Hand-over after the visit to the moulding plant

They need a six-axis robot arm on a pedestal, with a take-out tool. It lifts a moulded shell out of the machine, turns it over and lays it on a belt. People do this by hand now, three shifts a day, beside a hot mould.

**Performance**
- Payload 12 kg, centred 60 mm ahead of the tool flange. Reach 1,441 mm, from the base's turning axis to the wrist's centre.
- First three axes at least 200°/s, wrist axes at least 380°/s. The base turns through at least 300°.
- Returns to a taught point within ±0.05 mm.

**Size and mass**
- The arm ahead of its elbow, without the tool, passes a 220 mm gap beside the tie bars. Nothing loose may catch there.
- Robot, pedestal and tool together: 225 kg at most.
- Pedestal foot within 450 mm square. The robot's mounting face is at least 180 mm above the floor, which is hosed down.

**Fits to**
- The work: an arched polypropylene shell, about 210 x 170 mm, 65 g, with a 12 mm rim.
- Our cabinet: 200 V three-phase motor supply, a size 24B power hood and a 19-pin M23 signal plug.
- Air at 6 bar and a vacuum line, both on 6 mm tube.
- Mounting plates already in the field: four M16 on a 240 mm square.

**Surroundings:** oil mist and dust, IP54. ISO 10218-1 applies.

**Volume and cost:** 3,000 robots a year. A cell builder makes pedestals and tools in small lots. Aim for a factory cost of 11,000 euros without the cabinet.

**Who makes it:** we are a robot builder with our own motor line, turning, milling, grinding, gear cutting, hardening, welding and paint. Our suppliers do forging, extrusion, plastics, rubber, sheet metal, printing, powder metal, and castings of every usual kind.

**Design reasoning**

**Where the tool's lines run decides the arm**

The tool needs two 6 mm tubes and a signal cable, a bundle about 12 mm thick. Clipped outside the forearm, it would have to hang in a loop long enough for every wrist turn, and that loop is what catches on a tie bar. So I make the wrist hollow: a 50 mm passage through J4, the forearm and J6. The price is a wrist with right-angle gears around a hole.

That raises the question of the J5 and J6 motors. At the elbow, their shafts would run through J4 and narrow the passage. I put both in the forearm instead, under a cover. Each is 54 mm square and they sit 55 mm apart, so they take 109 of the 112 mm between the walls. The forearm comes out 131 mm wide and about 175 mm deep, which passes the 220 mm gap. Their leads now twist with J4, so that lead is a separate harness, 510 mm long between its holds.

The upper arm stands on one side of the shoulder. A fork would be stiffer, but it would have to span the J2 housing and its motor, 80 + 196 = 276 mm. The angular-contact bearings in the reducers carry the overhang. The links follow from the reach: 75 mm offset, 640 mm upper arm, and 726.7 mm from J3 to the wrist's centre (195 up, 700 forward). Together that is 1,441.7 mm.

**What each joint has to hold**

I carry the tool on top of the 12 kg. Stretched out, the payload alone puts 12 × 9.81 × 1.50 = 177 N m on J2. With arm and tool I estimate 565 N m, to be confirmed by weighing.

- J2: a 6 N m motor through 121 to 1 at 85% gives 617 N m, and the reducer bears 600 continuously and 1,500 at peak. A 3 N m motor would give 309.
- J3: about 227 N m needed. 3 N m through 108 to 1 gives 275, and the reducer bears 245.
- J1 lifts nothing. The stretched arm holds an estimated 690 J at 260°/s, which is 67 kg m². The 1,225 N m peak brings it to speed in a quarter of a second.
- J4 and J5: the payload asks 12 × 9.81 × 0.135 = 16 N m, and about 30 with the tool. They give 32 and 31.
- J6 gives 16 N m, enough for 12 kg hung 136 mm off its axis if the tool itself is balanced.

J1 must be hollow for the cables, so its motor stands beside the axis and drives a 36 to 84 tooth spur pair into a hollow 45 to 1 reducer. J2 and J3 have their motors on the axis. For cost, J1 and J2 share one motor type and J5 and J6 another. The J1 to J3 reducers are cycloidal and bought. The wrist's hypoid sets are bought as lapped pairs, because we cannot generate those teeth. Each hypoid pinion has its own preloaded bearing pair, and shims set each mesh.

**Castings, covers and the pedestal**

Base and turret are sand-cast iron: ribs, motor seats and stop sockets come in one piece, where a weldment would need many fitted plates. From the shoulder outward I change to aluminium A356. The upper arm casting weighs roughly 12 kg. In iron it would gain about 20 kg, adding 20 × 9.81 × 0.27 = 53 N m and taking J2 past its 600. It is a hollow cored casting with 10 mm walls. Its narrowest shank, about 126 x 88 mm, sees some 12 MPa under J2's peak torque if counted as a square-cornered box, and 36 in a 36 kN blow on J2's stop, 125 mm out. A356 yields at about 80 or more, so stiffness governs and not strength. Cast faces that are machined carry 2.5 mm of stock.

The forearm and tilting body are gravity die castings, and the small wrist cover is pressure die-cast. Four covers and the tray under the shoulder hood are moulded ABS with 2.5 to 3 mm walls. At 3,000 a year the tools pay, and the screw recesses and cable notches come free. The J4 spindle, J5 hub, J6 cross shaft and tool flange are turned from tempered 42CrMo4 and ground where bearings and seals run.

The pedestal is made in small lots, so it is welded from cut plate and 200 mm square tube. Its top is faced after welding, because the heat pulls it out of flat.

**Stopping it when control fails**

J1 to J3 get hard stops. A rigid stop would send the whole blow into a casting, so each is a soft steel pin in a polyurethane buffer that bends and is then renewed. The larger pins, 25 mm at the neck, should take about 800 J against the 690 J above. That is a hand estimate to be tested. A motor still driving J1 adds 8 kN over some 25 mm, or 200 J, which is too much: the pin must be thicker, or the drive proven to cut out first. J2's stop needs the same check.

**The tool**

Two 30 mm cups hold the shell from inside, rated 24 N each against a weight of 0.6 N. Vacuum alone would drop the part when a line fails, so two air cylinders also nip its rim against anvils. The frame is tube, sawn bar and laser-cut sheet, which suits small lots.

**Cables, assembly and service**

Two bundles make three quarters of a turn on the base's floor and wind up as J1 turns. They rise through a 50 mm tube. One serves J1 and J2. The other, 19 mm thick in a sleeve, runs along the upper arm's outer side to the elbow. The tool's lines and the wrist lead unplug under the J3 cover, so both can be changed without opening a gear case.

Assembly runs upward: base, J1 reducer and turret; the upper arm with both its reducers; the elbow with J4 and the forearm; then the wrist, shimmed on the bench. Tool, harness and covers follow. Every gear room has a grease inlet and an outlet, and milled notches mark each axis's zero.

**Check against the brief**

- Payload: not shown yet. By estimate J2 has 35 N m left at full reach, so it accelerates on its peak rating and the controller must limit the duty. J3 has 18 left, J4 about 2 and J5 about 1. Arm and tool must be weighed before release, and the tool made lighter if that fails.
- Reach: met, 1,441 mm.
- Speed: met. J1 to J3 run at 260, 240 and 260°/s, the wrist at 430, 450 and 720. J6 turns with J5, so both at full speed against each other would ask 6,200 rpm of a 5,000 rpm motor. At 380°/s each they need about 3,700.
- Base turn: met, 340°.
- ±0.05 mm: not met yet in every pose, and to be tested. With 0.18 mm of backlash, the J1 spur pair would allow 0.18 / 63 / 45 × 1,441 = 0.09 mm of play at full reach, nearly the whole 0.10 mm band before the other joints add theirs. So the pair is ground after hardening, and the J1 motor can shift 0.3 mm to each side in its seat. It is pressed into the mesh, drawn back 0.08 mm and screwed down: that leaves 0.06 mm of backlash and 0.03 mm of play. J5 can add more: 0.03 mm of backlash in its lapped pair, 38 mm from the axis, is 0.03 / 38 × 135 = 0.11 mm at the payload's centre. That alone overruns the band where gravity does not hold J5 to one side, so the pair must be set closer or sprung free of play before release, then tested in such poses.
- 220 mm gap: met, about 175 mm, as long as J4 does not turn there: a full roll would sweep about 240 mm. Nothing loose to catch: not met yet. The tool's lines run inside the forearm and J6, but between them they lie open for about 190 mm beside the wrist's neck, with slack for J5. A smooth, flexible guard must enclose them there; its shape has to be worked out against J5's swing and the gap, and may cost some of J5's travel.
- Mass: met, 200 kg by estimate against 225 allowed.
- Foot and height: met, 400 mm square and 200 mm.
- Work: the nest is shaped to it; the grip is to be tested.
- Cabinet, air, vacuum and mounting plates: met, with 200 V motors, a 24B power inlet, a 19-pin M23 socket, two 6 mm unions rated 10 bar and four M16 holes on a 240 mm square.
- IP54: not met yet, and to be tested. Gear cases and the forearm's motor room are sealed. The J3 cover has no gasket yet, and needs one for the unsealed plug pairs under it. An open drain hole in the base would let dust and splashes in from below, so a rubber plug with a baffle sits in it, and water leaves by the plug's sides. The upper arm's drain hole can stay open: it leads into an empty casting, which O-rings shut off from the reducers.
- ISO 10218-1: hard stops are provided, with the open point above on a motor that still drives; the assessment is still to be done.
- Three shifts: to be tested. The arm cable over J2 and J3 and the tool's lines over J5 bend tightly near the ends of travel and count as wearing parts. The life of reducers and bearings has still to be worked out.
- Cost: not costed. Shared motors, castings and moulded covers serve it.

Two limits go to whoever programs the cell. This tool meets the forearm at about 140° of J5. And J3 must stop short of 200° back while the forearm's cover faces the upper arm.

The model below still lacks the guard at the wrist and the J3 cover's gasket. I would release it only with both in, since they answer targets of the brief, and with the stops, J5's play and the weights settled as above.

design.py (build123d, millimetres) builds the pieces and their assembly, and ends with product, the parts list, where each made piece names the folder of its shop programs. Part 1 of 6:

FILE: design.py
"""Six-axis hollow-wrist robot, 12 kg and 1441 mm, on its pedestal, with a take-out tool."""
import functools
import math
from bisect import bisect
from itertools import accumulate
from typing import NamedTuple

from build123d import *


# ---------------------------------------------------------------- skeleton
# In each link but the upper arm x points forward, y to the left and z up; from the forearm on, z points to the cover's side.
PEDESTAL_H = 200
J2_X, J2_Z = 75, 450
UPPER_ARM, ELBOW_RISE, FOREARM, FLANGE_X = 640, 195, 700, 75
POSE = {"J1": 6, "J2": 17, "J3": -16, "J4": -92, "J5": 83, "J6": 0}
# The robot's own ranges; J3's is counted from the upper arm. What a fitted tool allows is the business of the cell's program:
# this one would meet the forearm at 140 degrees of J5, and its cycle keeps within 83 of J5 and 180 of J6.
RANGE = {"J1": (-170, 170), "J2": (-90, 145), "J3": (-210, 80), "J4": (-190, 190), "J5": (-180, 180), "J6": (-450, 450)}
PASSAGE = 50  # bore of J1, J4 and J6 for cables and tool lines
ARM_Y = -72  # the upper arm's two machined faces
STOCK = 2.5  # on cast faces that are machined
DRAFT = 2
LEAD = 0.5  # lead-in chamfer
RAMP, RAMP_ANGLE = 2, 30  # the lead-in of a bore that an O-ring enters
PLAY, WIDE_PLAY = 0.04, 0.1  # a pilot's clearance, off the shaft; the second over 100 across
TIGHT = 0.01  # a bearing ring's mean interference: thin rings bear no more, so some slide in, and shoulders, shims and retainers hold each bearing; all are listed as pressed
NIP = 0.2  # a crossed roller bearing's outer ring stands so far proud of its seat, and its retainer clamps it
SHIM_T = 0.5  # each gear's shim, chosen from 0.2 to 0.8 as its mesh is set
PROUD = 0.02  # a journal's end is ground to suit its bearing, so far under the inner ring: the ring gear clamps that ring and then lies flat
FINE_PITCH, NOTCH_W = 1.5, 3
PITCH = {3: 0.5, 4: 0.7, 5: 0.8, 6: 1, 8: 1.25, 10: 1.5, 12: 1.75, 16: 2}
CLEAR = {3: 3.4, 4: 4.5, 5: 5.5, 6: 6.6, 8: 9, 10: 11, 12: 14, 16: 18}
HEAD = {3: (5.5, 2.5), 4: (7, 3), 5: (8.5, 4), 6: (10, 5), 8: (13, 6), 10: (16, 8), 12: (18, 10), 16: (24, 14)}  # ISO 4762: head, socket
WASHER = {3: (3.2, 12, 1), 5: (5.3, 16, 3), 6: (6.4, 24, 2), 8: (8.4, 16, 1.6), 12: (13, 24, 2.5), 16: (17, 30, 3)}
RIVET_NUT_D, RIVET_NUT_HEAD, RIVET_NUT_L = 7, 1, 9
KEY = {8: (2, 2, 1.2, 1), 12: (4, 4, 2.5, 1.8), 14: (5, 5, 3, 2.3), 19: (6, 6, 3.5, 2.8)}  # DIN 6885: wide, high, into shaft, into hub
PX, NX, PY, NY, PZ, NZ = (Vector(v) for v in ((1, 0, 0), (-1, 0, 0), (0, 1, 0), (0, -1, 0), (0, 0, 1), (0, 0, -1)))


class Holes(NamedTuple):
    """Like holes in one face. kind: clear (through), tap, tap through, ream or countersink; sink: a counterbore's diameter and depth;
    reach: how deep the drill goes on behind a port's thread."""
    name: str
    at: list
    out: Vector
    d: float
    depth: float
    kind: str = "clear"
    sink: tuple = ()
    reach: float = 0


class Seat(NamedTuple):
    """A stepped bore: (diameter, depth) from the mouth inward; cored: the cast hole that it starts from; floor: the hole in its cast floor;
    fits: the steps that are H7, if not all; tapped: the step that is a fine thread; ramp: an O-ring enters it."""
    name: str
    at: tuple
    out: Vector
    steps: list
    cored: float = 0
    floor: float = 0
    fits: tuple = ()
    tapped: float = 0
    ramp: bool = False


class Notch(NamedTuple):
    """A zero mark, cut from a point out through the rim of a machined face. Each axis has two, which line up at its zero."""
    name: str
    at: tuple
    out: Vector
    run: Vector
    depth: float = 1.5


class Pad(NamedTuple):
    """Faces that are milled flat: round (a diameter) or oblong (two sizes), with the height that is cut away."""
    name: str
    at: list
    out: Vector
    size: tuple
    high: float = STOCK + 1
    hollow: float = 0


def polar(r, angle):
    return r * math.cos(math.radians(angle)), r * math.sin(math.radians(angle))


def facing(at, out):
    """The plane at that point which looks along out."""
    return Plane(at, x_dir=PY if abs(out.X) > 0.9 else PX - out * out.X, z_dir=out)


def pitch_circle(at, axis, d, angles):
    """Points round an axis; angles is a list, or a count that straddles the first axis."""
    angles = [(k + 0.5) * 360 / angles for k in range(angles)] if isinstance(angles, int) else angles
    return [facing(at, axis).from_local_coords(polar(d / 2, a)) for a in angles]


def level(points, z):
    return [(p[0], p[1], z) for p in map(tuple, points)]


def corners(a, b):
    return [(a, b), (-a, b), (-a, -b), (a, -b)]


def around(at, offsets):
    return [(at[0] + x, at[1] + y, *r) for x, y, *r in offsets]


def oblong(x0, x1, y0, y1, r):
    return [(x0, y0, r), (x1, y0, r), (x1, y1, r), (x0, y1, r)]


# ---------------------------------------------------------------- bought drives
class Motor(NamedTuple):
    name: str
    torque: float
    side: float
    flange: float
    length: float
    pilot: float
    circle: float
    screw: int
    shaft: float
    reach: float
    key: float
    draw: int
    grams: float
    plugs: tuple


class Reducer(NamedTuple):
    name: str
    ratio: int
    flange_d: float
    flange_z: float
    body_d: float
    body_z: float
    carrier_d: float
    carrier_z: float
    pilot: float
    case_circle: float
    case_screw: int
    carrier_circle: float
    carrier_screw: int
    input_d: float
    motor_z: float
    motor: Motor
    grams: float
    rings: tuple
    case_ring: int


class Hypoid(NamedTuple):
    """A ring gear and its pinion. lead: negative for a left hand; offset: of the pinion's axis, to its left as seen on the ring's teeth;
    rim: the radii between which the teeth are cut; apex: from the pinion's tail to the ring's axis; toward: the ring's side of the pinion, from its keyway."""
    teeth: int
    starts: int
    lead: float
    d: float
    offset: float
    rim: tuple
    length: float
    apex: float
    toward: float


MAIN_MOTOR = Motor("AC servo motor 110, 200 V 1.8 kW, 6 N m, 5000 rpm, 24 V brake, absolute encoder, shaft seal", 6, 110, 14, 196, 95, 130, 8, 19, 37, 25, 6, 7200, ("M17 6", "M12 8"))
ELBOW_MOTOR = Motor("AC servo motor 90, 200 V 1 kW, 3 N m, 5000 rpm, 24 V brake, absolute encoder, shaft seal", 3, 90, 10, 150, 70, 100, 6, 14, 30, 20, 5, 3700, ("M17 6", "M12 8"))
ROLL_MOTOR = Motor("AC servo motor 60, 200 V 400 W, 0.9 N m, 5000 rpm, 24 V brake, absolute encoder, shaft seal", 0.9, 60, 7, 106, 40, 70, 4, 8, 20, 10, 0, 1300, ("M12 power 6", "M8 8"))
WRIST_MOTOR = Motor("AC servo motor 54, 200 V 300 W, 0.75 N m, 5000 rpm, 24 V brake, absolute encoder, shaft seal", 0.75, 54, 7, 116, 36, 62, 4, 8, 22, 10, 3, 1150, ("Micro-Fit 2x3", "M8 8"))
MOTOR_PILOT_H, MOTOR_SHOULDER = 2.5, 4
J2_UNIT = Reducer("cycloidal reducer 180, 121 to 1, 600 N m, with angular contact bearings and seal", 121, 180, 24, 148, 52, 138, 62, 70, 164, 8, 112, 10, 32, 80, MAIN_MOTOR, 8900, (90, 128), 142)
J3_UNIT = Reducer("cycloidal reducer 133, 108 to 1, 245 N m, with angular contact bearings and seal", 108, 133, 22, 108, 44, 100, 52, 50, 121, 6, 76, 8, 26, 72, ELBOW_MOTOR, 3800, (56, 90), 103)
UNIT_BOLTS, UNIT_PILOT_H, UNIT_GEAR_Z = 12, 4, 24
CORD, GROOVE_W, GROOVE_H = 2, 2.8, 1.5  # face O-rings
J4_SET, J5_SET, J6_SET = Hypoid(60, 1, -4.7, 14, 40, (45, 66), 70, 95, 0), Hypoid(45, 1, 4.3, 12, -27.5, (30.5, 45), 58, 76, 180), Hypoid(49, 4, 22, 12, -27.5, (31.5, 45), 58, 76, 0)
J4_RATIO, J5_RATIO, J6_RATIO = (h.teeth / h.starts for h in (J4_SET, J5_SET, J6_SET))
MESH_DEPTH, ROOT_GAP, CREST, FLANK_ANGLE = 1.7, 0.3, 1.2, 22
# Each hypoid pinion runs in its own matched pair of 7002 B, back to back, for 1.2 kN of thrust and 2.4 at peak. A lock nut preloads
# the pair, and a ring nut clamps it on the shim that sets the pinion's place
PINION_BEARING, PINION_TAIL, PINION_WAY = (15, 32, 9), 10, 26
PAIR_W = 2 * PINION_BEARING[2]
LOCK_NUT_H, LOCK_NUT_PITCH, RING_NUT_D, RING_NUT_H, RING_NUT_NOSE = 5, 1, 35, 10, 3

# ---------------------------------------------------------------- pedestal
FOOT_W, FOOT_T, TOP_W, TOP_T, COLUMN_W, COLUMN_WALL, PLATE_R, VENT_D = 400, 16, 325, 24, 200, 8, 20, 120
GUSSET_T, GUSSET_Y = 10, 70
COLUMN_H = PEDESTAL_H - FOOT_T - TOP_T
GUSSET = [(0, 0), (90, 0), (90, 15), (45, COLUMN_H), (0, COLUMN_H)]
ANCHORS = corners(175, 135) + corners(135, 175)
BASE_BOLTS = corners(120, 120)
BASE_DOWEL, BASE_DOWELS = (12, 30), [(-85, -126), (85, 126)]
TOP_CUTS = [Holes("robot bolts", level(BASE_BOLTS, TOP_T), PZ, 16, TOP_T, "tap through"), Holes("robot dowels", level(BASE_DOWELS, TOP_T), PZ, BASE_DOWEL[0], BASE_DOWEL[1] / 2, "ream")]

# ---------------------------------------------------------------- base and J1
BASE_W, BASE_FOOT, BASE_H, BASE_WALL, BASE_BACK, BOX_H, BOX_W = 286, 22, 150, 10, -215, 140, 236
BASE_ROWS = [(15, 134, 2.6), (50, 131, 2.45), (95, 123, 2.2), (130, 117, 2), (BASE_H + STOCK, 115, 2)]  # height, half width, fullness
BOX_PLAN = [(-70, -100, 5), (-70, 100, 5), (-146, 100, 6), (-146, 121, 8), (BASE_BACK - 5.5, 121, 5), (BASE_BACK - 5.5, -121, 5), (-146, -121, 8), (-146, -100, 6)]
TUNNEL_Z, SOLE_OPENING, SOLE_OPENING_X = (16, 126), 206, 13
SOLE_COVER_D, SOLE_COVER_T, SOLE_RECESS, SOLE_SCREWS = 228, 2, (SOLE_OPENING_X, 0, 8), pitch_circle((0, 0, 0), PZ, 217, 6)
DRAIN_D = 10  # the sole cover's hole for the drain plug
J1_FLANGE_D, J1_FLANGE_Z, J1_BODY_D, J1_CARRIER_D, J1_BOTTOM, J1_TOP, J1_RATIO = 222, 172, 184, 175, 132, 195, 45
J1_BORE, J1_INPUT_D, J1_RING, CHAMBER_D, TUBE_D = 58, 80, 135, 132, 56
J1_CASE_BOLTS = pitch_circle((0, 0, 0), PZ, 204, UNIT_BOLTS)
J1_CARRIER_BOLTS = pitch_circle((0, 0, 0), PZ, 152, UNIT_BOLTS)
# New grease goes in over the centre gear, runs down through the reducer, and drives the old out at the case's flange
J1_OUTLET_Z, J1_WAYS, J1_WAY_R, J1_WAY_D = 160, (30, 150, 270), 53, 10
J1_OUTLET = Holes("J1 grease outlet", [(0, -J1_FLANGE_D / 2, J1_OUTLET_Z)], NY, 10, 24, "tap through")
J1_MODULE, J1_TEETH, J1_GEAR_Z, J1_GEAR_W = 1.5, (36, 84), 226, 14
CENTRE_GEAR_HOLES = Holes("gear screws", pitch_circle((0, 0, J1_GEAR_W), PZ, 70, 6), PZ, 5.5, J1_GEAR_W, sink=(9, 6))
TUBE_FLANGE_T = 4
TUBE_HOLES = Holes("flange screws", pitch_circle((0, 0, 0), PZ, 68, 4), NZ, 4.5, TUBE_FLANGE_T)


class HardStop(NamedTuple):
    """A stop pin: its neck, its spigot, how deep that is pressed in and how far the neck stands out; its buffer's diameter and length."""
    pin: str
    buffer: str
    neck: float
    spigot: float
    socket: float
    free: float
    buffer_d: float
    buffer_h: float


# A hard stop is a pin of soft steel in a polyurethane buffer, 0.5 to 3 degrees beyond the range. It stays elastic under the drive's peak torque.
# An overrun at full speed bends it at its root, by up to 45 degrees, and it is then renewed: it takes 800 J at J1 and J2 with 28 to 36 kN,
# and 210 J at J3 with 16 to 21 kN. Lugs and sockets are sized for those forces.
MAIN_STOP, ELBOW_STOP = HardStop("Stop pin", "Buffer", 25, 45, 45, 54, 38, 45), HardStop("J3 stop pin", "J3 buffer", 18, 25, 40, 35, 32, 28)
STOP_ROOT, STOP_GRIP, STOP_VENT = 0.16, 0.04, 5  # the root's radius, in necks; the spigot's interference; the hole that vents its socket
J1_STOP, STOP_POST, LUG_Z = (-152, 0, 162), oblong(-38, 52, -52, 52, 20), 200
DOG_T, DOG_SCREWS = 25, [(114, -34), (114, 34)]
DOG = [(100, -48, 4), (127, -48, 8), (127, -7, 22), (166, -5, 4), (166, 5, 4), (127, 7, 22), (127, 48, 8), (100, 48, 4)]
DOG_HOLES = Holes("dog screws", level(DOG_SCREWS, 0), NZ, 12.5, DOG_T)


def stop_socket(stop, at, out, floor):
    return [Seat("stop socket", at, out, [(stop.spigot, stop.socket)]), Holes("socket vent", [Vector(at) - out * stop.socket], out, STOP_VENT, floor)]


CLIP_WALL, CLIP_W, CLIP_TAB, CLIP_NECK, CLIP_REACH = 2.5, 15, 2.5, 9, 17
ARM_BUNDLE, BRANCH_BUNDLE = 19, 12
BASE_CLIPS, EARTH_STUD = [(-112, 8, TUNNEL_Z[0]), (-112, 70, TUNNEL_Z[0])], (-194, 86, TUNNEL_Z[0])
PANEL_T = 4
PANEL_SCREWS = [(y, z) for y in (-110, 0, 110) for z in (8, BOX_H - 7)]
POWER_AT, SIGNAL_AT, BATTERY_AT, EARTH_AT, AIR_AT = (39, 45), (-17, 108), (-66, 54), (-22, 80), [(-86, 108), (-62, 108)]
POWER_CUT, BATTERY_CUT, SIGNAL_CUT, AIR_CUT = (112, 36), 60, 20, 12
POWER_SCREWS, BATTERY_SCREWS, SIGNAL_SCREWS = corners(65, 16), [(0, -35), (0, 35)], corners(11, 11)  # the power inlet's cut-out and 130 x 32 are those of housing size 24B
BOARD_AT, BOARD_SIZE, BOARD_T, BOARD_HOLES, STANDOFF_H = (46, 98), (100, 46), 1.6, corners(45, 18), 10
BASE_CUTS = [
    Pad("sole", [(-38, 0, 0)], NZ, (390, 310)),
    Pad("cover recess", [SOLE_RECESS], NZ, (SOLE_COVER_D + 1,), SOLE_RECESS[2], SOLE_OPENING - 10),
    SOLE_THREADS := Holes("cover screws", [p + SOLE_RECESS for p in SOLE_SCREWS], NZ, 4, TUNNEL_Z[0] - SOLE_RECESS[2], "tap through"),
    Holes("floor bolts", level(BASE_BOLTS, 0), NZ, CLEAR[16], BASE_FOOT),
    BASE_STUDS := Holes("clip and earth studs", level([*BASE_CLIPS, EARTH_STUD], 0), NZ, 6, TUNNEL_Z[0], "tap through", (11, 7)),
    Holes("dowels", level(BASE_DOWELS, 0), NZ, BASE_DOWEL[0], BASE_DOWEL[1] / 2 + 0.5, "ream"),
    Pad("reducer face", [(0, 0, BASE_H)], PZ, (226,), 15, 170),
    Pad("bolt seats", level(BASE_BOLTS, BASE_FOOT - 2), PZ, (32,), 6),
    Pad("stop post", [J1_STOP], PZ, (110, 112)),
    Seat("reducer pilot", (0, 0, BASE_H), PZ, [(J1_BODY_D, 28)], J1_BODY_D - 2 * STOCK),
    Holes("case bolts", level(J1_CASE_BOLTS, BASE_H), PZ, 8, 16, "tap"),
    *stop_socket(MAIN_STOP, J1_STOP, PZ, 7),
    Notch("J1 zero", (J1_STOP[0] + 31, 0, J1_STOP[2]), PZ, PX * 9),
    Pad("panel face", [(BASE_BACK, 0, BOX_H / 2)], NX, (260, 160), 7),
    Holes("panel screws", [(BASE_BACK, y, z) for y, z in PANEL_SCREWS], NX, 5, 11, "tap")]

# ---------------------------------------------------------------- turret and J2
DECK_Z, J1_SEAT_Z, RIM_Z, COVER_WALL, COVER_DRAFT = 266, 272, 394, 3, 1.5
J1_MOTOR_ANGLE, J1_MOTOR_SHIFT = 130, 0.3  # the motor can shift so far to each side in its seat, to set the mesh
J1_MOTOR_AT = (*polar(J1_MODULE * sum(J1_TEETH) / 2, J1_MOTOR_ANGLE), J1_SEAT_Z)
J2_RING_R, J2_ROOM, J2_CASE_Y, J2_MOTOR_Y = 96, 39.5, ARM_Y + J2_UNIT.flange_z, ARM_Y + J2_UNIT.motor_z
# The hood laps over the J2 housing and carries its round on, out to a lobe over the J1 motor. Its outlines at its girth and its crown, corner for corner:
HOOD_GAP, HOOD_LAP_Y, SHUT_OFF = 1.5, -2, 3.5
HOOD_R = J2_RING_R + HOOD_GAP + COVER_WALL
HOOD_GIRTH = [(J2_X + HOOD_R, -60, 10), (J2_X + HOOD_R, 213, 36), (10, 212, 250), (-170, 110, 24), (-170, 70, 24), (-52, -28, 80)]
HOOD_CROWN = [(J2_X, -30, 4), (J2_X, 178, 8), (40, 176, 20), (-8, 128, 12), (-8, 100, 12), (34, -8, 12)]
HOOD_ANGLES, HOOD_DIMPLE, DIMPLE_D, DIMPLE_H = (4, 16, 28, 40, 52, 64, 76, 86), (16, 109), 18, 0.8
HOOD_SCREWS, HOOD_SCREW_H, TAB_W = [(66, PX), (160, PX), (89, NX)], 10, 20  # each screw's y and side
TAB_FACE, TAB_ROOT = -COVER_WALL - RIVET_NUT_HEAD, 30
TUB_BACK = [(-64, -20, 14), (-26, 13, 6)]  # the motor tray's rim is the hood's, but for these corners, which pass the J2 housing
TUB_FLOOR = [(104, 20, 8), (84, 116, 30), (-48, 164, 25), (-143, 86, 10), (-143, 68, 10), (-64, -16.5, 13), (-23, 20, 7)]
TUB_NOTCH = [(-27, -6), (-25, 14, 4), (-4, 16, 4), (-1, 58, 10), (27, 58, 10), (31, -6)]  # over the cable tube, for the two motors' leads; it drains the tray too
TUB_BAND, TUB_SCREWS = 4, [(34, 90), (86, 36), (38, 36)]
J1_SEAT = oblong(-56, 56, -56, 56, 14)
UPRIGHT = [(37, 226, 3), (92, 226, 20), (121, 248, 30), (169, 388, 30), (169, 445, 3), (-8, 445, 3), (-8, 420, 3), (37, 340, 50)]
BUTTRESS = [(oblong(2, 72, -70, -37, 12), DECK_Z - 8), (oblong(8, 104, -45, -33, 5), 380)]
POINTER_R, POINTER_T, CROWN_Z, CROWN_Y = 120, 7, J2_Z + J2_RING_R + 2, -17
TRANSPORT_EYE_X = J2_X + 36  # its thread passes between two of the J2 case bolts
CROWN = oblong(J2_X - 56, TRANSPORT_EYE_X + 13, -33, -4, 6)
J2_STOP_R, J2_STOP_ANGLE, OVERRUN, STOP_TRACK_Y = 125, -6, 2, -32
J2_LUG = [(x, y + MAIN_STOP.buffer_d / 2, *r) for x, y, *r in [(80, -16), (95, -16), (95, 0, 12), (142, 0, 4), (142, 42, 12), (44, 102), (30, 54)]]  # from the buffer's flank
LUG_TAPER = [(0, ARM_Y), (170, ARM_Y), (170, -28), (122, -24, 10), (90, 4), (0, 4)]  # leaves J1's grease plug and motor screws open from above
# For transport the side eye is moved to the crown. Folded to J2 = 10 and J3 = 80, the bare robot then hangs from it and the rear eye, with its centre of mass 0.1 m under their line.
EYES = [((-90, 120, 235), PY), ((-132, -26, DECK_Z - 16), PZ)]
TURRET_CLIPS = [(-45, -70, 298), (62, 50, 322)]
SIDE_CLIP = (0, -118, 250)
J1_MOTOR_SCREWS = pitch_circle(J1_MOTOR_AT, PZ, MAIN_MOTOR.circle, [J1_MOTOR_ANGLE + 45 + 90 * k for k in range(4)])
J2_CASE_BOLTS = Holes("J2 case bolts", pitch_circle((J2_X, J2_MOTOR_Y, J2_Z), PY, J2_UNIT.case_circle, UNIT_BOLTS), PY, 9, J2_MOTOR_Y - J2_CASE_Y, sink=(14, 9))
TURRET_PLUGS = [Holes("J1 grease", [(-50, -14, DECK_Z)], PZ, 10, 18, "tap through"), Holes("J2 grease", [(J2_X, CROWN_Y, CROWN_Z)], PZ, 10, 25, "tap through"),
                Holes("J2 grease outlet", [(J2_X + J2_RING_R, CROWN_Y, J2_Z)], PX, 10, 23, "tap through")]
TURRET_CUTS = [
    Pad("carrier face", [(0, 0, J1_TOP)], NZ, (200,), hollow=120),
    Seat("gear chamber", (0, 0, J1_TOP), NZ, [(CHAMBER_D, 53)], CHAMBER_D - 2 * STOCK, TUBE_D - 2 * STOCK),
    Seat("tube bore", (0, 0, J1_TOP + 53), NZ, [(TUBE_D, 19)], TUBE_D - 2 * STOCK, ramp=True),
    Holes("carrier bolts", level(J1_CARRIER_BOLTS, J1_TOP), NZ, 10, 21, "tap"),
    Pad("J1 motor face", [J1_MOTOR_AT], PZ, (148,), hollow=50),
    Seat("J1 motor pilot", J1_MOTOR_AT, PZ, [(MAIN_MOTOR.pilot + 2 * J1_MOTOR_SHIFT, 4), (64, 50)], 58, fits=(64,)),
    Holes("J1 motor screws", J1_MOTOR_SCREWS, PZ, 8, 13, "tap"),
    Pad("dog seat", [(118, 0, LUG_Z + DOG_T)], NZ, (40, 118)),
    Holes("dog screws", level(DOG_SCREWS, LUG_Z + DOG_T), NZ, 12, 23, "tap"),
    Holes("tray screws", level(TUB_SCREWS, DECK_Z), PZ, 5, 11, "tap"),
    Holes("clip screws", [*TURRET_CLIPS, SIDE_CLIP], PZ, 6, 11, "tap"),
    Pad("crown", [(J2_X, -20, CROWN_Z)], PZ, (122, 63)),
    Holes("rear eye bolt", [EYES[1][0]], PZ, 10, 20, "tap"),
    Holes("transport eye", [(TRANSPORT_EYE_X, CROWN_Y, CROWN_Z)], PZ, 10, 19, "tap"),
    *TURRET_PLUGS,
    Holes("bracket threads", [(J2_X - 16 * k, CROWN_Y, CROWN_Z) for k in (1, 2, 3)], PZ, 6, 9, "tap"),
    Notch("J1 zero", (3 - POINTER_R, 0, LUG_Z), NZ, NX * 7, POINTER_T + 0.5),
    Notch("J2 zero", (J2_X + J2_UNIT.flange_d / 2 - 1, J2_CASE_Y, J2_Z), NY, PX * 10, 3),
    Pad("J2 case face", [(J2_X, J2_CASE_Y, J2_Z)], NY, (188,), hollow=135),
    Seat("J2 reducer seat", (J2_X, J2_CASE_Y, J2_Z), NY, [(J2_UNIT.body_d, J2_ROOM), (MAIN_MOTOR.pilot, 59)], J2_UNIT.body_d - 2 * STOCK, MAIN_MOTOR.pilot - 2 * STOCK, ramp=True),
    Pad("J2 motor face", [(J2_X, J2_MOTOR_Y, J2_Z)], PY, (182,), hollow=80),
    J2_CASE_BOLTS,
    Holes("J2 motor screws", pitch_circle((J2_X, J2_MOTOR_Y, J2_Z), PY, MAIN_MOTOR.circle, 4), PY, 8, 11.5, "tap"),
    Holes("side eye bolt", [EYES[0][0]], PY, 10, 20, "tap")]

# ---------------------------------------------------------------- upper arm: x from J2 to J3, y rearward, z outward
ARM_WALL, ARM_MID, ARM_HUB_H, ARM_EYE_D = 10, 42, 30, 40
ARM_ROWS = [(x, y0, y1, z0, z1, (n, 5), ARM_MID) for x, y0, y1, z0, z1, n in [
    (-99, -98, 101, 13, 122, 3.2), (25, -96, 107, 13, 126, 3.4), (110, -74, 126, 14, 126, 3.8), (200, -32, 141, 17, 118, 4), (290, 3, 146, 18, 110, 4),
    (390, 13, 139, 18, 106, 4), (480, -8, 121, 18, 105, 3.8), (560, -47, 98, 16, 105, 3.2), (620, -69, 78, 13, 103, 2.8), (712, -72, 73, 13, 101, 2.7)]]
ARM_ENDS = dict(start=(99, "z"), end=(72, "z"))
HEAD_X, HEAD_STEP = 528, 2.5  # the head stands proud of the shank
J2_STOP, J3_STOP, STOP_WALL = (*polar(J2_STOP_R, -J2_STOP_ANGLE), 17), (UPPER_ARM - 90, 0, 12), 0.35  # the bosses' walls, in spigots
ARM_CLAMPS = [((215, 96, 124), 8), ((470, 78, 112), -17)]  # the middle of each plate, and its slant
CLAMP_PLATE, CLAMP_SPAN = (70, 22, 8), 48
CLAMP_BOSSES = [[Vector(at) + Vector(polar(s * CLAMP_SPAN / 2, slant)) for s in (-1, 1)] for at, slant in ARM_CLAMPS]
ARM_CAP, ARM_CAP_AT = (45, 7), (UPPER_ARM, 0, 100)  # a cup plug shuts the core's eye
ARM_DRAIN = Holes("drain", [(ARM_ROWS[0][0], 0, ARM_MID)], NX, 8, ARM_WALL + 4)  # for condensation, at the heel
ARM_THREAD = Holes("sling thread", [(UPPER_ARM, 80, ARM_MID)], PY, 10, 18, "tap")
ARM_CUTS = [
    Pad("J2 face", [(0, 0, 0)], NZ, (190,), hollow=55),
    Seat("J2 pilot", (0, 0, 0), NZ, [(J2_UNIT.pilot, 6)], J2_UNIT.pilot - 6),
    Holes("J2 carrier bolts", pitch_circle((0, 0, 0), PZ, J2_UNIT.carrier_circle, UNIT_BOLTS), NZ, 10, 22, "tap"),
    Pad("J3 face", [(UPPER_ARM, 0, 0)], NZ, (142,), hollow=35),
    Seat("J3 pilot", (UPPER_ARM, 0, 0), NZ, [(J3_UNIT.pilot, 6)], J3_UNIT.pilot - 6),
    Holes("J3 carrier bolts", pitch_circle((UPPER_ARM, 0, 0), PZ, J3_UNIT.carrier_circle, UNIT_BOLTS), NZ, 8, 19, "tap"),
    *[cut for stop, at in ((MAIN_STOP, J2_STOP), (ELBOW_STOP, J3_STOP)) for cut in (Pad("stop seat", [at], NZ, (stop.spigot + 7,), 6), *stop_socket(stop, at, NZ, 9))],
    Pad("eye", [ARM_CAP_AT], PZ, (ARM_CAP[0] + 4,), 6, ARM_EYE_D),
    Seat("cap seat", ARM_CAP_AT, PZ, [(ARM_CAP[0], 12)], ARM_EYE_D),
    Notch("J2 zero", (0, 4 - J2_UNIT.flange_d / 2, 0), NZ, NY * 8, 3),
    Notch("J3 zero", (UPPER_ARM, J3_UNIT.flange_d / 2 - 4, 0), NZ, PY * 8, 3),
    *[cut for bosses in CLAMP_BOSSES for cut in (Pad("clamp bosses", bosses, PZ, (26,)), Holes("clamp screws", bosses, PZ, 6, 12, "tap"))]]

# ---------------------------------------------------------------- elbow and J4
HUB_R, J3_CASE_Y = 72, ARM_Y + J3_UNIT.flange_z
DRUM_X0, DRUM_X1, DRUM_R, DRUM_BORE, RING_D, RING_X1 = 80, 195, 85, 139, 124, 208
DRUM = [(0, DRUM_X0 - STOCK), (DRUM_R - 2, DRUM_X0 - STOCK), (DRUM_R, 92, 30), (DRUM_R, 146, 40), (62, DRUM_X1 + STOCK), (0, DRUM_X1 + STOCK)]
WEB = [(25, -66, 5), (188, -28, 26), (188, 42, 50), (172, 84, 30), (184, 150, 5), (86, 150, 5), (80, 84, 22), (10, 64, 5)]
WEB_POCKET = [(124, -30, 10), (170, -18, 10), (170, 26, 10), (124, 34, 10)]  # under the J3 cover; the arm cable's leads fan out in it
WEB_T, WEB_FLOOR = 46, 14
# The arm cable ends in a split flange gland, in the one sector of the web that the upper arm never passes
GLAND_AT, GLAND_WAY, GLAND_H, GLAND_T, GLAND_SCREWS = (148, -WEB_T - 1, 8), 32, 20, 5, [(-25, 0), (25, 0)]
GLAND_THREADS = Holes("gland screws", [Vector(GLAND_AT) + PX * x for x, _ in GLAND_SCREWS], NY, 5, 10.5, "tap")
J4_BEARING, J4_SEAL, TAIL_BEARING, TAIL_SEAL = (80, 120, 16), (90, 110, 12), (60, 78, 10), (60, 80, 8)
J4_BEARING_X, J4_PINION_X, J4_RETAINER_T = 163, 131, 5
J4_FLOOR_X, SPINDLE_STEP_X = J4_BEARING_X + NIP, J4_BEARING_X + PROUD
ROLL_TILT, ROLL_SEAT = 45, 100
ROLL_WAY, ROLL_UP = Vector(0, *polar(1, -ROLL_TILT)), Vector(0, *polar(1, 90 - ROLL_TILT))
ROLL_FACE = facing(Vector(J4_PINION_X, 0, ELBOW_RISE) + ROLL_UP * J4_SET.offset + ROLL_WAY * ROLL_SEAT, ROLL_WAY)
ROLL_PAD, ROLL_COVER_H, ROLL_COVER_R = oblong(-43, 66, -45, 47, 8), 113, 6
ROLL_COVER = [(x, y, 13) for x, y in [(-22, -44), (45, -44), (65, -24), (65, 26), (45, 46), (-22, 46), (-42, 26), (-42, -24)]]
ROLL_COVER_SCREWS = [(x, y) for x in (-37, 60) for y in (-39, 41)]
# The J3 cover is a drop, flush with the hub: round over the motor, with a low nose over the web that hides the plugs. Its rows: height, half width, nose.
J3_COVER_ROWS = [(0, 72, 187), (22, 71.2, 185), (46, 69.8, 177), (70, 67.9, 161), (94, 65.4, 139), (115, 62.5, 117), (133, 57, 96), (146, 47, 76), (153, 35, 58), (156, 20, 38)]
J3_COVER_WALL, J3_COVER_SCREWS = 2.5, [(-61, -34.5, 205), (51, -65, 278), (121, 45, 73), (180, 0, 0)]  # each with the way that its recess opens
HUB_CLIP, REAR_PAD = (-8, -19, 78), (-HUB_R - 3, -21, 0)
# Under that cover a bracket carries the unions for air and vacuum, and the plug pairs of the wrist lead and the tool's cable
BRACKET_X, BRACKET_FOOT, BRACKET_W, BRACKET_T = (74, 120), 25, 50, 3
BRACKET = [(0, 0), (BRACKET_W, 0), (BRACKET_W, -BRACKET_T), (BRACKET_T, -BRACKET_T), (BRACKET_T, -BRACKET_FOOT), (0, -BRACKET_FOOT)]
BRACKET_SCREWS, OUTLETS = [(x, 0, -17) for x in (82, 112)], [(x, 22, 0) for x in (84, 104)]
BRACKET_CUTS = [Holes("screws", BRACKET_SCREWS, NY, CLEAR[5], BRACKET_T), Holes("outlets", OUTLETS, PZ, AIR_CUT + 0.5, BRACKET_T)]
# Each lead leaves its cover by a slit grommet, which an arch in the rim presses onto the casting
ARCH_W, ARCH_H, ARCH_LIP, ARCH_GROOVE = 18, 10, 2, 4
J3_ARCHES = {"elbow lines": (12, 22), "elbow lead": (10, 48), "J4 out": (7, 100)}  # the bore, and the place along the nose's upper edge


def drop(half, nose):
    knee, tip = min(50, 0.42 * nose), 0.42 * half
    return [(-half, -half, 0.84 * half), (knee, -half, half), (nose, -tip, 0.8 * tip), (nose, tip, 0.8 * tip), (knee, half, half), (-half, half, 0.84 * half)]


J3_RIM = drop(*J3_COVER_ROWS[0][1:])
# A stay on the hub's rear pad carries the clip that holds the guide hose's free end
STAY_T, STAY_CLIP = 4, (REAR_PAD[0], -28, 146)
STAY = [(-35, -35, 5), (-7, -35, 5), (-7, 40, 30), (-19, 90, 30), (-19, 155, 5), (-41, 155, 5), (-41, 90, 30), (-35, 40, 30)]
STAY_THREADS = Holes("stay screws", [Vector(REAR_PAD) + PZ * z for z in (-26, 26)], NX, 5, 9.5, "tap")
REAR_COVER_T = 10
REAR_COVER_HOLES = Holes("cover screws", pitch_circle((0, 0, 0), PZ, 153, 8), NZ, 5.5, REAR_COVER_T, sink=(9, 5))
HOSE_D, HOSE_BORE, HOSE_ASIDE = 34, 23, 10  # the hose stands beside the axis, and lets the wrist lead into the spindle
HOSE_SCREWS = [(0, -52), (0, 52)]
HOSE_THREADS = Holes("hose flange", [(HOSE_ASIDE + x, y, 0) for x, y in HOSE_SCREWS], NZ, 4, 9, "tap")
HOSE_CLIP = Vector(STAY_CLIP) + (HOSE_D / 2 + CLIP_WALL, -HOSE_D / 2 - CLIP_NECK, 0)
HOSE_WAY = [(57, HOSE_ASIDE, ELBOW_RISE), (20, 31, 185), (-30, 45, 175), (-83, 50, 192), (-127, 23, 232), (-125, -29, 242), (-94, -58, 213), HOSE_CLIP + PZ * 10]
HOSE_FLANGE, HOSE_MOUTH = Vector(HOSE_WAY[0]) + PX * 6, HOSE_CLIP - PZ * 12
HOSE_LINE = Wire([Line(HOSE_FLANGE, HOSE_WAY[0]), Spline(HOSE_WAY, tangents=(NX, NZ)), Line(HOSE_WAY[-1], HOSE_MOUTH)])
J4_RETAINER_HOLES = Holes("retainer screws", pitch_circle((0, 0, 0), PZ, 129, 8), NZ, 4.5, J4_RETAINER_T)
FORE_CIRCLE, FORE_BOLT_ANGLES, FORE_DOWEL_ANGLE = 106, [25, 155, 187, 219, 251, 289, 321, 353], [270]  # none on the cover's side, where the forearm is cut back
SPINDLE_CUTS = [Holes("forearm bolts", pitch_circle((0, 0, DRUM_X1 + 1), PZ, FORE_CIRCLE, FORE_BOLT_ANGLES), NZ, CLEAR[6], RING_X1 - DRUM_X1 - 1, sink=(11, 6.5)),
                Holes("ring gear screws", pitch_circle((0, 0, SPINDLE_STEP_X), PZ, 70, 8), NZ, 5, 11, "tap"),
                Holes("forearm dowel", pitch_circle((0, 0, RING_X1), PZ, FORE_CIRCLE, FORE_DOWEL_ANGLE), PZ, 4, 6, "ream")]
SPINDLE_PILOT = 70
SHAFT_BEARING, CROSS_BEARING = (8, 16, 5), (12, 28, 8)  # 688 and 6001
J4_PAIR_Z, K5 = ROLL_SEAT - J4_SET.apex + PINION_TAIL, 0.006
J3_CASE_BOLTS = Holes("J3 case bolts", pitch_circle((0, 0, 0), PY, J3_UNIT.case_circle, UNIT_BOLTS), PY, 6.6, -J3_CASE_Y, sink=(11, 7))
ELBOW_PLUGS = [Holes("J4 grease", [Vector(142, 0, ELBOW_RISE) + Vector(0, *polar(DRUM_R, 50))], Vector(0, *polar(1, 50)), 10, 16, "tap through"),
               Holes("J3 grease", [REAR_PAD], NX, 10, 22, "tap through"),
               Holes("J4 grease outlet", [(120, -DRUM_R, ELBOW_RISE)], NY, 10, 16, "tap through"), Holes("J3 grease outlet", [(0, -22, -HUB_R)], NZ, 10, 19, "tap through")]
ELBOW_CUTS = [
    Pad("J3 motor face", [(57, 0, 0)], PY, (272, 150)),
    Seat("J3 motor pilot", (0, 0, 0), PY, [(ELBOW_MOTOR.pilot, 19)], ELBOW_MOTOR.pilot - 2 * STOCK),
    J3_CASE_BOLTS,
    Holes("J3 motor screws", pitch_circle((0, 0, 0), PY, ELBOW_MOTOR.circle, 4), PY, 6, 12, "tap"),
    Holes("J3 cover screws", [(x, 0, z) for x, z, _ in J3_COVER_SCREWS], PY, 4, 11, "tap"),
    Pad("J3 case face", [(0, J3_CASE_Y, 0)], NY, (148,), hollow=95),
    Seat("J3 reducer seat", (0, J3_CASE_Y, 0), NY, [(J3_UNIT.body_d, 34)], J3_UNIT.body_d - 2 * STOCK, ramp=True),
    Pad("rear cover face", [(DRUM_X0, 0, ELBOW_RISE)], NX, (172,), hollow=125),
    Seat("gear case", (DRUM_X0, 0, ELBOW_RISE), NX, [(DRUM_BORE, J4_FLOOR_X - DRUM_X0)], DRUM_BORE - 2 * STOCK, ramp=True),
    Seat("J4 bearing seat", (J4_FLOOR_X, 0, ELBOW_RISE), NX, [(J4_BEARING[1] - TIGHT, J4_BEARING[2] - NIP)], 105),
    Holes("rear cover screws", pitch_circle((DRUM_X0, 0, ELBOW_RISE), PX, 153, 8), NX, 5, 13, "tap"),
    Holes("retainer screws", pitch_circle((J4_FLOOR_X, 0, ELBOW_RISE), PX, 129, 8), NX, 4, 8.5, "tap"),
    Pad("seal face", [(DRUM_X1, 0, ELBOW_RISE)], PX, (130,), hollow=95),
    Seat("J4 seal seat", (DRUM_X1, 0, ELBOW_RISE), PX, [(J4_SEAL[1], J4_SEAL[2])], 105),
    Pad("gland seat", [GLAND_AT], NY, (74, 50)),
    Seat("cable way", GLAND_AT, NY, [(GLAND_WAY, WEB_FLOOR + 2)]),
    GLAND_THREADS,
    Pad("J4 motor face", [ROLL_FACE.from_local_coords((11.5, 1))], ROLL_WAY, (120, 102)),
    Seat("J4 pinion bore", ROLL_FACE.origin, ROLL_WAY, [(ROLL_MOTOR.pilot, 3), (RING_NUT_D, J4_PAIR_Z - 1), (RING_NUT_D - FINE_PITCH, J4_PAIR_Z + 1), (PINION_BEARING[1], J4_PAIR_Z + PAIR_W + SHIM_T), (PINION_WAY, 58)],
         fits=(ROLL_MOTOR.pilot, PINION_BEARING[1]), tapped=RING_NUT_D),
    Holes("J4 motor screws", pitch_circle(ROLL_FACE.origin, ROLL_WAY, ROLL_MOTOR.circle, 4), ROLL_WAY, 4, 11, "tap"),
    Holes("J4 cover screws", [ROLL_FACE.from_local_coords(p) for p in ROLL_COVER_SCREWS], ROLL_WAY, 4, 10.5, "tap"),
    Pad("top seat", [HUB_CLIP], PZ, (42, 50)),
    Holes("bracket screws", BRACKET_SCREWS, PY, 5, 11, "tap"),
    Pad("rear pad", [REAR_PAD], NX, (50, 90)),
    STAY_THREADS,
    Notch("J3 zero", (1 - J3_UNIT.flange_d / 2, J3_CASE_Y, 0), NY, NX * 9, 3),
    Notch("J4 zero", (DRUM_X1, 0, ELBOW_RISE + RING_D / 2 - 1), PX, PZ * 7, 3),
    Holes("top clip screw", [HUB_CLIP], PZ, 6, 11, "tap"),
    *ELBOW_PLUGS]

# ---------------------------------------------------------------- forearm and wrist, from the wrist's centre
FORE_X0, FORE_X1, FORE_WALL_X, FORE_BACK_T, FORE_ROOM = RING_X1 - FOREARM, -185, -201, 22, 56
SEAM_Z, SEAM_SLOPE = 79, 7.5  # the cover's seam falls from the front wall to under the J4 ring's rim
SEAM = Plane((FORE_WALL_X, 0, SEAM_Z), PX.rotate(Axis.Y, -SEAM_SLOPE), PZ.rotate(Axis.Y, -SEAM_SLOPE))
FORE_ROWS = [(FORE_X0 - STOCK, 61.5, 48, 61), (-440, 63.5, 60, 62), (-320, 65.5, 64.5, 61), (FORE_X1 + STOCK, 65.5, 64.5, 56)]  # half width at the axis and at the seam, depth of the round side
FORE_ROOM_ROWS = [(FORE_X0 + FORE_BACK_T, 54, 44, 53), (-440, 55.5, 51, 54), (-320, 57.5, 56, 53.5), (FORE_WALL_X, 57.5, 56, 49.5)]
FORE_NOSE = [(-242, -66), (FORE_X1, 12)]  # the slanted mouth of the passage
GASKET_T, END_SEAL_T, COVER_GAP = 1, 2, 1.2
# A tube leads the tool's lines through the forearm and shuts the motors' room off; their cables leave it by a grommet
FORE_TUBE_D, FORE_TUBE_X, NOSE_BOSS_X, GROMMET_X, GROMMET_D, MOTOR_BUNDLE = 54, (FORE_X0 + 4, -215), -232, -350, 30, 10
GROMMET_WAY, GUIDE_X, GUIDE_BORE, GUIDE_W, GUIDE_PLAY = PX.rotate(Axis.Y, -30), -310, 19, 10, 0.5
GUIDE_THREAD = Holes("guide screw", [(0, (PASSAGE - GUIDE_PLAY) / 2, GUIDE_W / 2)], PY, 4, 11, "tap")
FORE_TUBE_CUTS = [Holes("grommet", [(GROMMET_X, 0, FORE_TUBE_D / 2)], PZ, GROMMET_D, 9), Holes("guide screw", [(GUIDE_X + GUIDE_W / 2, 0, FORE_TUBE_D / 2)], PZ, CLEAR[4], 3)]
FORE_WALL = [(-64, 60), (64, 60), (64, 114, 34), (-64, 114, 34)]
# The cover, along the seam from the front wall: a flange that narrows toward J4, and a bulge that ends short of it in a round nose.
FORE_COVER_RIM = [(20, -64.5), (20, 64.5), (-120, 64.5, 200), (-240, 60, 100), (-292, 49, 10), (-292, -49, 10), (-240, -60, 100), (-120, -64.5, 200)]
FORE_COVER_ROWS, FORE_COVER_NOSE = [(-262, 58, 59), (-180, 60.5, 53), (-120, 63, 47), (-60, 63.5, 40.5), (20, 63.5, 31.5)], 38  # half width, height
FORE_COVER_SCREWS = [(x, s * y) for x, y in ((-13, 60.3), (-104, 60.3), (-195, 57.5), (-283, 41)) for s in (-1, 1)]
WRIST_FLANGE = [(-48, 13, 6), (-32, 13, 2), (-18, 27, 10), (18, 27, 10), (32, 13, 2), (48, 13, 6), (64, 34, 20), (64, 113, 42), (-64, 113, 42), (-64, 34, 20)]
PLATE_T, WRIST_FLANGE_T = 10, 12
WRIST_X0 = FORE_X1 + PLATE_T
WRIST_BOLTS_IN, WRIST_BOLTS_OUT, WRIST_DOWELS, PLATE_SCREWS = [(-41, 21), (41, 21)], [(-8, 101), (8, 101)], [(-55, 64), (55, 64)], [(-46, 93), (46, 93)]
FORE_DOWELS = [(-24, 101), (24, 101)]
WRIST_MODULE, WRIST_TEETH, WRIST_GEAR_W = 1, (17, 23), 10
WRIST_SHAFTS = {"J5": (J5_SET.offset, 77.5), "J6": (-J6_SET.offset, 80)}
WRIST_MOTORS = {j: (y, z - WRIST_MODULE * sum(WRIST_TEETH) / 2) for j, (y, z) in WRIST_SHAFTS.items()}
BEVEL_TEETH, BEVEL_MODULE, BEVEL_FACE = (20, 50), 1.5, 7
SPUR_BACKLASH = {J1_MODULE: 0.02, WRIST_MODULE: 0.06}  # in modules, off each gear of a pair: J1's is ground after hardening and set to its mesh; the wrist's have room for the pilots' play and for the quench's run-out
BEVEL_BACKLASH = 0.015  # off each gear of the pair
SHAFT_SHOULDER = -J5_SET.apex - WRIST_X0
PAIR_DEPTH, SLEEVE_DEPTH, SLEEVE_ROOM = SHAFT_SHOULDER + PINION_TAIL, 30, 32.5  # from the wrist's flange
BOSS_R, BOSS_Z0, BOSS_MID, BOSS_Z1, GEAR_CASE_D = 57, 49, 68, 99, 92
NECK_ROWS = [(x, -w, w, z0, z1, n, BOSS_MID) for x, w, z0, z1, n in [(-169, 62, 36, 111, (2.7, 3.5)), (-145, 60, 43, 109, (2.9, 3.5)), (-115, 56, 53, 105, (3.3, 3.5)), (-80, 55, 55, 103, (4, 3.5)), (-45, 55, 54.5, 102, (4, 3.5)), (-6, 54, 54, 102, (4, 3.5))]]
J5_BEARING, J5_SEAL, J5_BEARING_Z, J5_RETAINER_T = (60, 76, 8), (66, 76, 5), 56, 3
J5_FACE_Z = J5_BEARING_Z + J5_BEARING[2]
J5_FLOOR_Z, HUB_STEP_Z = J5_FACE_Z - NIP, J5_FACE_Z - PROUD
J5_RETAINER_HOLES = Holes("retainer screws", pitch_circle((0, 0, J5_RETAINER_T), PZ, 83, 6), PZ, 3.4, J5_RETAINER_T, "countersink", (6.8, 1.7))
LID_R, LID_TAIL, LID_RIM_T, LID_H = 54, -100, 3, 8
LID_SCREWS = [polar(50, a) for a in (-120, -72, -24, 24, 72, 120)] + [(LID_TAIL + 4, 0)]
LID_PLUG = (-70, 0)
TILT_Z, HUB_PILOT, HUB_NECK, HUB_TOP, RING_FLOOR = 48, 36, 35, 72, 68
HUB_BOLTS, HUB_DOWELS = (pitch_circle((0, 0, 0), PZ, 48, angles) for angles in (6, (60, 240)))
J4_SHIM_D, J5_SHIM_D = 96, 66  # the ring gears' flat backs
TILT_R, TILT_X0, TILT_X1, TILT_BORE, NOSE_D, J6_CAP_T = 52, 2, 58, 80, 55, 10
J6_BEARING, J6_SEAL, J6_BEARING_X, BEVEL_BACK = (70, 86, 8), (76, 86, 5), 48, 34
NOSE_SEAL, NOSE_SEAL_X, NOSE_X1, LINER_X1 = (NOSE_D, 63, 5), 21, 8, 22.5
# Each gear room has two grease ports, far apart. What goes into the spur pockets passes the pinions' bearings and leaves by the cover's plug
TILT_PLUGS = [Holes("J6 grease outlet", [(30, 0, -TILT_R)], NZ, 10, 13, "tap through"), Holes("J6 grease", [(-36, 0, 39)], NX, 6, 8, "tap", reach=19)]
WRIST_PLUGS = [*[Holes("spur grease", [Vector(WRIST_X0 + WRIST_FLANGE_T / 2, 0, 55) + side * 64], side, 6, 8, "tap", reach=28) for side in (NY, PY)],
               Holes("J5 grease", [(BOSS_R - 1, 0, 78)], PX, 6, 11, "tap through")]

J6_CAP_HOLES = Holes("cap screws", pitch_circle((0, 0, TILT_X1 + J6_CAP_T), PZ, 95, range(0, 360, 60)), PZ, 3.4, J6_CAP_T, sink=(6, 4))
TOOL_CIRCLE, TOOL_DOWEL_ANGLE, J6_MARK = 62, [15], Vector(polar(1, 45))
FLANGE_CUTS = [Holes("gear screws", pitch_circle((0, 0, FLANGE_X), PZ, TOOL_CIRCLE, range(0, 360, 60)), PZ, 4.5, FLANGE_X - BEVEL_BACK, sink=(7.5, 7)),
               Holes("tool threads", pitch_circle((0, 0, FLANGE_X), PZ, TOOL_CIRCLE, 6), PZ, 4, 10, "tap"),
               Holes("tool dowel", pitch_circle((0, 0, FLANGE_X), PZ, TOOL_CIRCLE, TOOL_DOWEL_ANGLE), PZ, 4, 6, "ream"),
               Notch("J6 zero", J6_MARK * 35 + PZ * FLANGE_X, PZ, J6_MARK * -6, 0.7)]
J6_CAP_MARK = Notch("J6 zero", J6_MARK * (TILT_R - 4) + PZ * (TILT_X1 + J6_CAP_T), PZ, J6_MARK * 7)
HUB_CUTS = [Holes("hub bolts", level(HUB_BOLTS, TILT_Z), NZ, 5.5, J5_FACE_Z - TILT_Z), Holes("dowels", level(HUB_DOWELS, TILT_Z), NZ, 4, 6.5, "ream")]
# Both gears are warmed and shrunk onto the cross shaft: each fit alone holds twice the 10 N m of J6's peak, and the keys only back it up.
CROSS_Z0, CROSS_Z1, CROSS_KEYS, CROSS_KEY_L, SHRINK = 31, 88.5, (39.3, 80.5), 12, 0.02
BEVEL_SEAT, BEVEL_SEAT_Z = CROSS_BEARING[0] + SHRINK, TILT_Z - 2 - SHIM_T


def across(points, x):
    return [(x, y, z) for y, z in points]


FORE_CUTS = [
    Pad("cover face", [SEAM.from_local_coords((-155, 0))], SEAM.z_dir, (310, 160)),
    Holes("cover screws", [SEAM.from_local_coords(p) for p in FORE_COVER_SCREWS], SEAM.z_dir, 4, 10, "tap"),
    Pad("spindle face", [(FORE_X0, 0, 4)], NX, (144, 152)),
    Seat("spindle pilot", (FORE_X0, 0, 0), NX, [(SPINDLE_PILOT, 4), (FORE_TUBE_D + 0.15, FORE_BACK_T + 1)], PASSAGE - 1),
    Notch("J4 zero", (FORE_X0, RING_D / 2 - 3, 0), NX, PY * 7, 3),
    Holes("spindle bolts", pitch_circle((FORE_X0, 0, 0), PX, FORE_CIRCLE, FORE_BOLT_ANGLES), NX, 6, 16, "tap"),
    Holes("spindle dowel", pitch_circle((FORE_X0, 0, 0), PX, FORE_CIRCLE, FORE_DOWEL_ANGLE), NX, 4, 6.5, "ream"),
    Pad("wrist face", [(FORE_X1, 0, 62)], PX, (146, 120)),
    Seat("tube seat", (FORE_X1, 0, 0), PX, [(FORE_TUBE_D + 0.15, FORE_X1 - NOSE_BOSS_X + 1)], PASSAGE - 1),
    Holes("dowels", across(FORE_DOWELS, FORE_X1), PX, 4, 6.5, "ream"),
    Holes("outer wrist bolts", across(WRIST_BOLTS_OUT, FORE_X1), PX, 6.6, FORE_X1 - FORE_WALL_X),
    Holes("inner wrist bolts", across(WRIST_BOLTS_IN, FORE_X1), PX, 6, 15, "tap")]
PLATE_CUTS = [
    *[Seat(f"{j} motor pilot", (FORE_X1, *at), NX, [(WRIST_MOTOR.pilot, 3), (20, PLATE_T + 0.5)]) for j, at in WRIST_MOTORS.items()],
    Holes("motor screws", [p for at in WRIST_MOTORS.values() for p in pitch_circle((FORE_X1, *at), PX, WRIST_MOTOR.circle, 4)], NX, 4, PLATE_T, "tap through"),
    Holes("wrist bolts", across(WRIST_BOLTS_IN + WRIST_BOLTS_OUT, FORE_X1), NX, 6.6, PLATE_T),
    Holes("plate screws", across(PLATE_SCREWS, FORE_X1), NX, 4.5, PLATE_T, sink=(8, 5)),
    *[Seat(f"{j} shaft bearing", (WRIST_X0, *at), PX, [(SHAFT_BEARING[1], SHAFT_BEARING[2] + 0.5), (13, SHAFT_BEARING[2] + 0.8)]) for j, at in WRIST_SHAFTS.items()],
    Holes("dowels", across(WRIST_DOWELS, WRIST_X0), PX, 4, 6.5, "ream"),
    Holes("forearm dowels", across(FORE_DOWELS, FORE_X1), NX, 4, 6, "ream")]
WRIST_CUTS = [
    Pad("cover face", [(-20, 0, BOSS_Z1)], PZ, (162, 140), 7),
    Seat("gear case", (0, 0, BOSS_Z1), PZ, [(GEAR_CASE_D, BOSS_Z1 - J5_FLOOR_Z)], GEAR_CASE_D - 2 * STOCK),
    Seat("J5 bearing seat", (0, 0, J5_FLOOR_Z), PZ, [(J5_BEARING[1] - TIGHT, J5_BEARING[2] - NIP), (71, 18)], 66),
    Holes("retainer screws", level(J5_RETAINER_HOLES.at, J5_FLOOR_Z), PZ, 3, 6, "tap"),
    Holes("cover screws", level(LID_SCREWS, BOSS_Z1), PZ, 3, 7, "tap"),
    Pad("seal face", [(0, 0, BOSS_Z0)], NZ, (120,), hollow=60),
    Seat("J5 seal seat", (0, 0, BOSS_Z0), NZ, [(J5_SEAL[1], J5_SEAL[2])], 66),
    Notch("J5 zero", (BOSS_R - 6, 0, BOSS_Z0), NZ, PX * 8, 3),
    Pad("flange face", [(WRIST_X0, 0, 63)], NX, (146, 118)),
    *[Seat(f"{j} shaft bore", (WRIST_X0, *at), NX, [(36, 19), (RING_NUT_D, SLEEVE_DEPTH - 1), (RING_NUT_D - FINE_PITCH, SLEEVE_DEPTH + 1), (SLEEVE_ROOM, PAIR_DEPTH + 1), (PINION_BEARING[1], PAIR_DEPTH + PAIR_W + SHIM_T), (PINION_WAY, 150)],
           fits=(PINION_BEARING[1],), tapped=RING_NUT_D) for j, at in WRIST_SHAFTS.items()],
    *[Seat(f"{j} pinion room", (WRIST_X0, *at), NX, [(23, 19)]) for j, at in WRIST_MOTORS.items()],
    Holes("inner wrist bolts", across(WRIST_BOLTS_IN, WRIST_X0), NX, 6.6, WRIST_FLANGE_T),
    Holes("outer wrist bolts", across(WRIST_BOLTS_OUT, WRIST_X0), NX, 6, 16, "tap"),
    Holes("plate screws", across(PLATE_SCREWS, WRIST_X0), NX, 4, 8.5, "tap"),
    Holes("dowels", across(WRIST_DOWELS, WRIST_X0), NX, 4, 6, "ream"),
    *WRIST_PLUGS]
TILT_CUTS = [
    Pad("cap face", [(TILT_X1, 0, 0)], PX, (112,), 5, 65),
    Seat("J6 bearing seat", (TILT_X1, 0, 0), PX, [(J6_BEARING[1] - TIGHT, TILT_X1 - J6_BEARING_X), (TILT_BORE, TILT_X1 - NOSE_X1)], TILT_BORE - 2 * STOCK),
    Seat("nose bore", (NOSE_X1, 0, 0), PX, [(NOSE_D, NOSE_X1)], PASSAGE + 1),
    Holes("cap screws", pitch_circle((TILT_X1, 0, 0), PX, 95, range(0, 360, 60)), PX, 3, 7, "tap"),
    Pad("hub face", [(12, 0, TILT_Z)], PZ, (116, 92), 6),
    Seat("pinion room", (0, 0, TILT_Z), PZ, [(HUB_PILOT, 18)]),
    Holes("hub bolts", level(HUB_BOLTS, TILT_Z), PZ, 5, 11.5, "tap"),
    Holes("dowels", level(HUB_DOWELS, TILT_Z), PZ, 4, 6, "ream"),
    Notch("J5 zero", (BOSS_R - 6, 0, TILT_Z), PZ, PX * 10),
    *TILT_PLUGS]

# Each pair of dowel holes is reamed in one set-up, and gauged to this position.
DOWEL_POSITION = 0.02
DOWEL_PAIRS = {"Forearm": [(across(FORE_DOWELS, FORE_X1), NX)], "Motor plate": [(across(FORE_DOWELS, FORE_X1), PX), (across(WRIST_DOWELS, WRIST_X0), NX)], "Wrist housing": [(across(WRIST_DOWELS, WRIST_X0), PX)],
               "J5 hub": [(level(HUB_DOWELS, TILT_Z), PZ)], "Tilting body": [(level(HUB_DOWELS, TILT_Z), NZ)]}

# ---------------------------------------------------------------- tool, from the flange's face
ADAPTER_T, ADAPTER_D, ADAPTER_RIM, SPIGOT_L, BUSH_D, BUSH_T = 10, 82, 3, 16, 40, 12
STEM_D, STEM_WALL, STEM_END, STEM_WINDOW_X, STEM_WINDOW = 70, 3, 292, 70, (84, 36)
STEM_SCREWS = [Vector(polar(1, angle)) for angle in (0, 120, 240)]  # the ways in which they stand out from the adapter's spigot
BLOCK_X, BLOCK_W, BLOCK_R, BLOCK_RECESS = (272, 336), 80, 3, (320, -8)
STEM_BOLT = ((BLOCK_X[0] + STEM_END) / 2, 0)
